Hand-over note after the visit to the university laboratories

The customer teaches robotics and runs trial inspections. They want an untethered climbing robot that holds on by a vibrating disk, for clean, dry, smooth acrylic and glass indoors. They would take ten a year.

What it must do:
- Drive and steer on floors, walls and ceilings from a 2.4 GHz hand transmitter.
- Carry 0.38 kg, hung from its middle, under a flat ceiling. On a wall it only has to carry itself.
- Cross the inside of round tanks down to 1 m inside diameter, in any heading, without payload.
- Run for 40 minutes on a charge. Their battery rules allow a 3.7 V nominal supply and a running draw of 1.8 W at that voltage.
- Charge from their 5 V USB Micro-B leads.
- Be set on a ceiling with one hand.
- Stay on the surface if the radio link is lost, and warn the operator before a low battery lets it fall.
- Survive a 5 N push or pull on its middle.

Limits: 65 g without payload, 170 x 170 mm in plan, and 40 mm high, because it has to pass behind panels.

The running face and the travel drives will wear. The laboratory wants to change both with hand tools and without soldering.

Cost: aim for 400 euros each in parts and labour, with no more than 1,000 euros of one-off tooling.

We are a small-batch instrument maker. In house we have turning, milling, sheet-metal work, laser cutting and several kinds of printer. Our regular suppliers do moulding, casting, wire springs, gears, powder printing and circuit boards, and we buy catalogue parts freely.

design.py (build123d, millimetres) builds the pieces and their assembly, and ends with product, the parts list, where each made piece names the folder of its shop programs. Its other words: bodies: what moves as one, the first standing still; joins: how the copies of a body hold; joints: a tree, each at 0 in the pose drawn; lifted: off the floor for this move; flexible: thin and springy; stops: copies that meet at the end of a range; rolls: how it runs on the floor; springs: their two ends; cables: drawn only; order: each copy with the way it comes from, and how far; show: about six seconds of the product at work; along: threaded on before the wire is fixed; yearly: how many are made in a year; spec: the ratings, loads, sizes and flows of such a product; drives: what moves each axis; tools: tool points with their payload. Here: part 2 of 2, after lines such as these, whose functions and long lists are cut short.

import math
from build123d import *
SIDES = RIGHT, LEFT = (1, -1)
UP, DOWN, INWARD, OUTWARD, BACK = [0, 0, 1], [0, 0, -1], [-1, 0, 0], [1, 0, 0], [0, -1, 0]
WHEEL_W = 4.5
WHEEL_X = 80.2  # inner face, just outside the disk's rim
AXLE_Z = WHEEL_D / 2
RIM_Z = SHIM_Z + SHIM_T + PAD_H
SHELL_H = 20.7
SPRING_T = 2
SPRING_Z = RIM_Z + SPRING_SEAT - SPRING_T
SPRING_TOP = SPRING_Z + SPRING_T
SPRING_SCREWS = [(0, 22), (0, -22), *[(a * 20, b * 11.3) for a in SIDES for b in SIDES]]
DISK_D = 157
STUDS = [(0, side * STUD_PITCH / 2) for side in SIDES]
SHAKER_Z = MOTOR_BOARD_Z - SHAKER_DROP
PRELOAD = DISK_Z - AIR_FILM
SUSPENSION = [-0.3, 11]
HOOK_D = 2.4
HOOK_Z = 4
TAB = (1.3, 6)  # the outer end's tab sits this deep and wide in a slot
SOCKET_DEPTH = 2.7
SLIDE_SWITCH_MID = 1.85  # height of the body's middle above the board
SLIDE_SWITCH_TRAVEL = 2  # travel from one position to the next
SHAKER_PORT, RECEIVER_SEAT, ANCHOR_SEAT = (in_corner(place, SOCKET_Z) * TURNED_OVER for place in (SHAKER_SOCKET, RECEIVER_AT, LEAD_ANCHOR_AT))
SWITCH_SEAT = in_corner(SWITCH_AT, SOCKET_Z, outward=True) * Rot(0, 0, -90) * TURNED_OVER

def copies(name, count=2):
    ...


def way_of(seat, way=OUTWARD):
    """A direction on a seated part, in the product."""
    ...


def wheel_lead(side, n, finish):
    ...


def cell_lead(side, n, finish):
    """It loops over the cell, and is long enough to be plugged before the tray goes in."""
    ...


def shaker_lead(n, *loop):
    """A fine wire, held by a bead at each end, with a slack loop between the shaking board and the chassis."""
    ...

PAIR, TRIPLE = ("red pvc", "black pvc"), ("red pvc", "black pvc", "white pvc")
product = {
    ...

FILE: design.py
    "bodies": {
        "chassis": ["Shell-1"],
        "adhesion unit": ["Disk-1", "Adapter-1", "Motor board-1", "Shaker case-1", "Wire anchor-1", "Stand-off-1", "Yoke-1", "Yoke screw-1",
                          *[c for name in ("Stud", "Spacer", "Washer", "Lock nut") for c in copies(name)]],
        "eccentric": ["Shaker rotor-1"],
        "right wheel": ["Wheel shaft-1", "Wheel hub-1", "Tyre-1"],
        "left wheel": ["Wheel shaft-2", "Wheel hub-2", "Tyre-2"],
        "switch": ["Switch lever-1"],
    },
    "joins": [
        ["Disk-1", "Adapter-1", "glue"],  # epoxy, on film that is roughened there
        ["Shaker case-1", "Motor board-1", "solder"],
        ["Wire anchor-1", "Motor board-1", "glue"],
        ["Lead anchor-1", "Drive board-1", "glue"],
        *[[c, "Shell-1", "press"] for c in copies("Insert")],  # knurled, and melted in with an iron
        *[[f"Wheel motor-{n}", f"Motor holder-{n}", "glue"] for n in (1, 2)],  # epoxy on the roughened steel can, 0.2 MPa at stall; holder and motor are changed as one
        *[[f"Wheel hub-{n}", f"Wheel shaft-{n}", "press"] for n in (1, 2)],  # the shaft's flat carries the torque
        *[[f"Cell tape-{n}", f"{name}-{n}", "glue"] for n in (1, 2) for name in ("Cell", "Cell tray")],
        *[[c, "Drive board-1", "solder"] for c in (*copies("Socket"), *copies("Cell socket"), "Fine socket-1", "Charging socket-1", "Switch body-1", "Receiver-1")],
        *[["Receiver tape-1", c, "glue"] for c in ("Receiver-1", "Drive board-1")],
        *[[a, b, "press"] for a, b in zip((*copies("Plug"), *copies("Cell plug"), "Fine plug-1"), (*copies("Socket"), *copies("Cell socket"), "Fine socket-1"))],  # held by their friction locks, and pulled by hand
    ],
    "joints": [
        {"name": "right wheel", "type": "hinge", "on": "chassis", "moves": "right wheel", "at": [WHEEL_X, 0, AXLE_Z], "axis": [-1, 0, 0]},
        {"name": "left wheel", "type": "hinge", "on": "chassis", "moves": "left wheel", "at": [-WHEEL_X, 0, AXLE_Z], "axis": [-1, 0, 0]},
        # The spring is the only guide, and also lets the chassis pitch, by 4 degrees on a wall and a little more as the film gives. Past the preload it needs a hollow surface
        {"name": "suspension", "type": "slide", "on": "chassis", "moves": "adhesion unit", "at": [0, 0, SPRING_Z + SPRING_T / 2], "axis": DOWN, "range": SUSPENSION, "lifted": True},
        {"name": "shaker", "type": "hinge", "on": "adhesion unit", "moves": "eccentric", "at": [0, 0, SHAKER_Z], "axis": [1, 0, 0]},
        {"name": "switch", "type": "slide", "on": "chassis", "moves": "switch", "at": list((SWITCH_SEAT * Pos(0, 0, SLIDE_SWITCH_MID)).position), "axis": way_of(SWITCH_SEAT), "range": [0, SLIDE_SWITCH_TRAVEL]},
    ],
    "stops": [{"joint": "suspension", "at": at, "between": ["Yoke-1", copy]} for at, copy in zip(SUSPENSION, ("Shell-1", "Drive board-1"))],
    "drives": [
        {"joint": "right wheel", "by": ["Wheel gearbox-1", "Wheel shaft-1"], "rated": 0.01, "peak": 0.03, "speed": 1200},
        {"joint": "left wheel", "by": ["Wheel gearbox-2", "Wheel shaft-2"], "rated": 0.01, "peak": 0.03, "speed": 1200},
        {"joint": "shaker", "by": ["Shaker case-1", "Shaker rotor-1"], "rated": 0.0003, "peak": 0.001, "speed": 72000},
    ],
    # On a ceiling the disk holds payload, unit and spring: 5.2 N of an expected 6.4 or more, and 0.42 N less for each mm that its centre
    # yields. The wheels stay on up to 2.2 mm, and with shims of 3 up to 3.7. The payload hangs on 100 mm or more of 0.25 mm
    # nylon line, 1.2 N/mm, which keeps its mass off the shaker.
    "tools": [{"on": "Yoke-1", "at": [0, 0, SPRING_TOP + HOOK_Z + HOOK_D / 2], "payload_kg": 0.38}],
    "springs": [{"copy": "Flat spring-1", "from": ["chassis", [*SPRING_SCREWS[2], SPRING_TOP]], "to": ["adhesion unit", [*STUDS[0], SPRING_TOP]]}],
    "rolls": {"along": [0, 1, 0], "wheels": [["right wheel", "Tyre-1"], ["left wheel", "Tyre-2"]]},
    # Rails. Cells: two, 3.7 V, 170 mAh and 1.7 A each, on the three-pole sockets BT1 and BT2, joined behind a 1.1 A fuse each. Their own
    # protection boards cut off on short circuit and over- or under-voltage; their third leads bring their thermistors to the charger.
    # VUSB: 5 V from socket J6, for charger U5 alone: 0.2 A to 4.2 V, and it stops when the cells pass 45 C.
    # VBAT: the cells behind transistor Q1, which the main switch turns on; 0.47 A running, and 1.4 A (0.7 A a cell) with all three
    # motors stalled. The switch cuts every drive.
    # +3V0: regulator U3, 1 A, for the shaker alone, so that its 200 Hz doesn't sag with the cells.
    # Wheel motors: a bridge of four MOSFETs each (Q3 to Q6 and Q7 to Q10, 0.46 A lasting) on VBAT, 0.25 A stalled, by red and black
    # leads from J3 and J4. While the controller is in reset, both leads of each motor lie at VBAT, which brakes it.
    # Shaker: transistor Q2 on +3V0, 0.25 A running and 0.83 A at start, by the two fine wires from J5 to the motor board.
    # Receiver: on VBAT, 30 mA, soldered at J7, with a serial line to controller U2. There are no brakes, encoders or sensors.
    # Lamp: red LED D1 on the drive board, 8 mA from U2, seen through the opening. It shows that the robot is on, and flashes from 3.6 V,
    # some minutes before the shaker would slow at 3.2 V. If the signal is lost the wheels stop and the shaker runs on.
    "cables": [
        *[route(side, n, finish) for route, colours in ((wheel_lead, PAIR), (cell_lead, TRIPLE)) for side in SIDES for n, finish in enumerate(colours)],
        shaker_lead(1, ((15.9, -7.2, 6.4), (0.85, -0.5, -0.1)), ((25.4, -10.7, 6), (1, 0, 0)), ((28.6, -6.8, 6), (-0.2, 1, 0)), ((24.6, -4.8, 8.6), (-0.6, -0.5, 0.7))),
        shaker_lead(0, ((13.6, -7, 5), (0.4, -0.9, -0.1)), ((18.2, -12.4, 5), (1, 0, 0)), ((23, -7.6, 5), (0.2, 1, 0)), ((23.4, -4.6, 8), (0, -0.2, 1))),
    ],
    "order": [
        {"put": ["Shell-1"]},
        {"put": copies("Insert"), "from": BACK, "travel": 10},
        {"put": ["Yoke-1"], "from": DOWN, "travel": 25},
        {"group": "electronics", "steps": [
            {"put": ["Drive board-1"]},
            {"put": [*copies("Socket"), *copies("Cell socket"), "Fine socket-1", "Charging socket-1"], "from": DOWN, "travel": 10},
            {"put": ["Switch body-1", "Switch lever-1"], "from": DOWN, "travel": 10},
            {"put": ["Receiver tape-1"], "from": DOWN, "travel": 10},
            {"put": ["Receiver-1"], "from": DOWN, "travel": 10}]},
        {"put": ["@electronics"], "from": DOWN, "travel": 25},
        {"put": copies("Board screw", 3), "from": DOWN, "travel": 25},
        *[step for n, side in enumerate(SIDES, 1) for step in (
            {"put": [f"Cell plug-{n}"], "path": [[side * (SOCKET_DEPTH + 0.5), 0, 0], [0, 0, -15]]},
            {"group": f"battery {n}", "steps": [
                {"put": [f"Cell tray-{n}"]},
                {"put": [f"Cell tape-{n}"], "from": UP, "travel": 10},
                {"put": [f"Cell-{n}"], "from": UP, "travel": 10}]},
            {"put": [f"@battery {n}"], "path": [[-side * (TAB[0] + 0.2), 0, 0], [0, 0, -20]]})],
        {"put": copies("Tray screw", 4), "from": DOWN, "travel": 15},
        *[step for n, side in enumerate(SIDES, 1) for step in (
            {"group": f"wheel drive {n}", "steps": [
                {"put": [f"Motor holder-{n}"]},
                {"put": [f"Motor cap-{n}", f"Wheel motor-{n}", f"Wheel gearbox-{n}", f"Wheel shaft-{n}"], "from": [side, 0, 0], "travel": 25},
                {"put": [f"Wheel hub-{n}", f"Tyre-{n}"], "from": [side, 0, 0], "travel": 40},
                {"put": [f"Shim-{n}"], "from": UP, "travel": 15}]},
            {"put": [f"@wheel drive {n}"], "from": DOWN, "travel": 15},
            {"put": [f"Holder screw-{n}"], "from": BACK, "travel": 10},
            {"put": [f"Plug-{n}"], "path": [[side * (SOCKET_DEPTH + 0.5), 0, 0], [0, 0, -15]]})],
        {"group": "shaker", "steps": [
            {"put": ["Motor board-1"]},
            {"put": ["Shaker case-1", "Shaker rotor-1"], "from": DOWN, "travel": 10},
            {"put": ["Wire anchor-1"], "from": DOWN, "travel": 10}]},
        # The shaker is plugged in while the shell is still open, and waits beside it on its 60 mm of wire until the spring is on
        {"put": ["Fine plug-1"], "path": [way_of(SHAKER_PORT, (SOCKET_DEPTH + 0.5, 0, 0)), [0, 0, -15]]},
        {"put": ["Lead anchor-1"], "from": DOWN, "travel": 15},
        {"put": ["Flat spring-1"], "from": DOWN, "travel": 15},
        {"put": copies("Spring screw", 6), "from": DOWN, "travel": 20},
        {"put": ["Stand-off-1"], "from": DOWN, "travel": 15},
        {"put": ["@shaker"], "from": DOWN, "travel": 20},
        {"put": ["Yoke screw-1"], "from": DOWN, "travel": 20},
        # The disk goes on last, and comes off by its two nuts with nothing unplugged
        {"group": "disk", "steps": [
            {"put": ["Adapter-1"]},
            {"put": copies("Stud"), "from": DOWN, "travel": 20},
            {"put": copies("Spacer"), "from": UP, "travel": 20},
            {"put": ["Disk-1"], "from": DOWN, "travel": 10}]},
        {"put": ["@disk"], "from": DOWN, "travel": 25},
        {"put": copies("Washer"), "from": UP, "travel": 25},
        {"put": copies("Lock nut"), "from": UP, "travel": 25},
    ],
    "show": [
        {"move": {"switch": SLIDE_SWITCH_TRAVEL}, "seconds": 0.4},
        {"move": {"shaker": 1440, "suspension": PRELOAD}, "seconds": 1, "steady": True},
        {"move": {"shaker": 5760, "roll": 150}, "seconds": 3, "steady": True},
        {"move": {"shaker": 8640, "roll": 50}, "seconds": 2, "steady": True},
    ],
    "spec": {"grams": 58, "size": [2 * (WHEEL_X + WHEEL_W), DISK_D, RIM_Z + SHELL_H], "volts": 3.7, "watts": 1.8, "run_hours": 0.67,
             "loads": [{"on": "Yoke-1", "newtons": 5, "way": UP}, {"joint": "suspension", "newtons": 5},
                       {"joint": "right wheel", "newton_metres": 0.03}, {"joint": "left wheel", "newton_metres": 0.03}]},
}
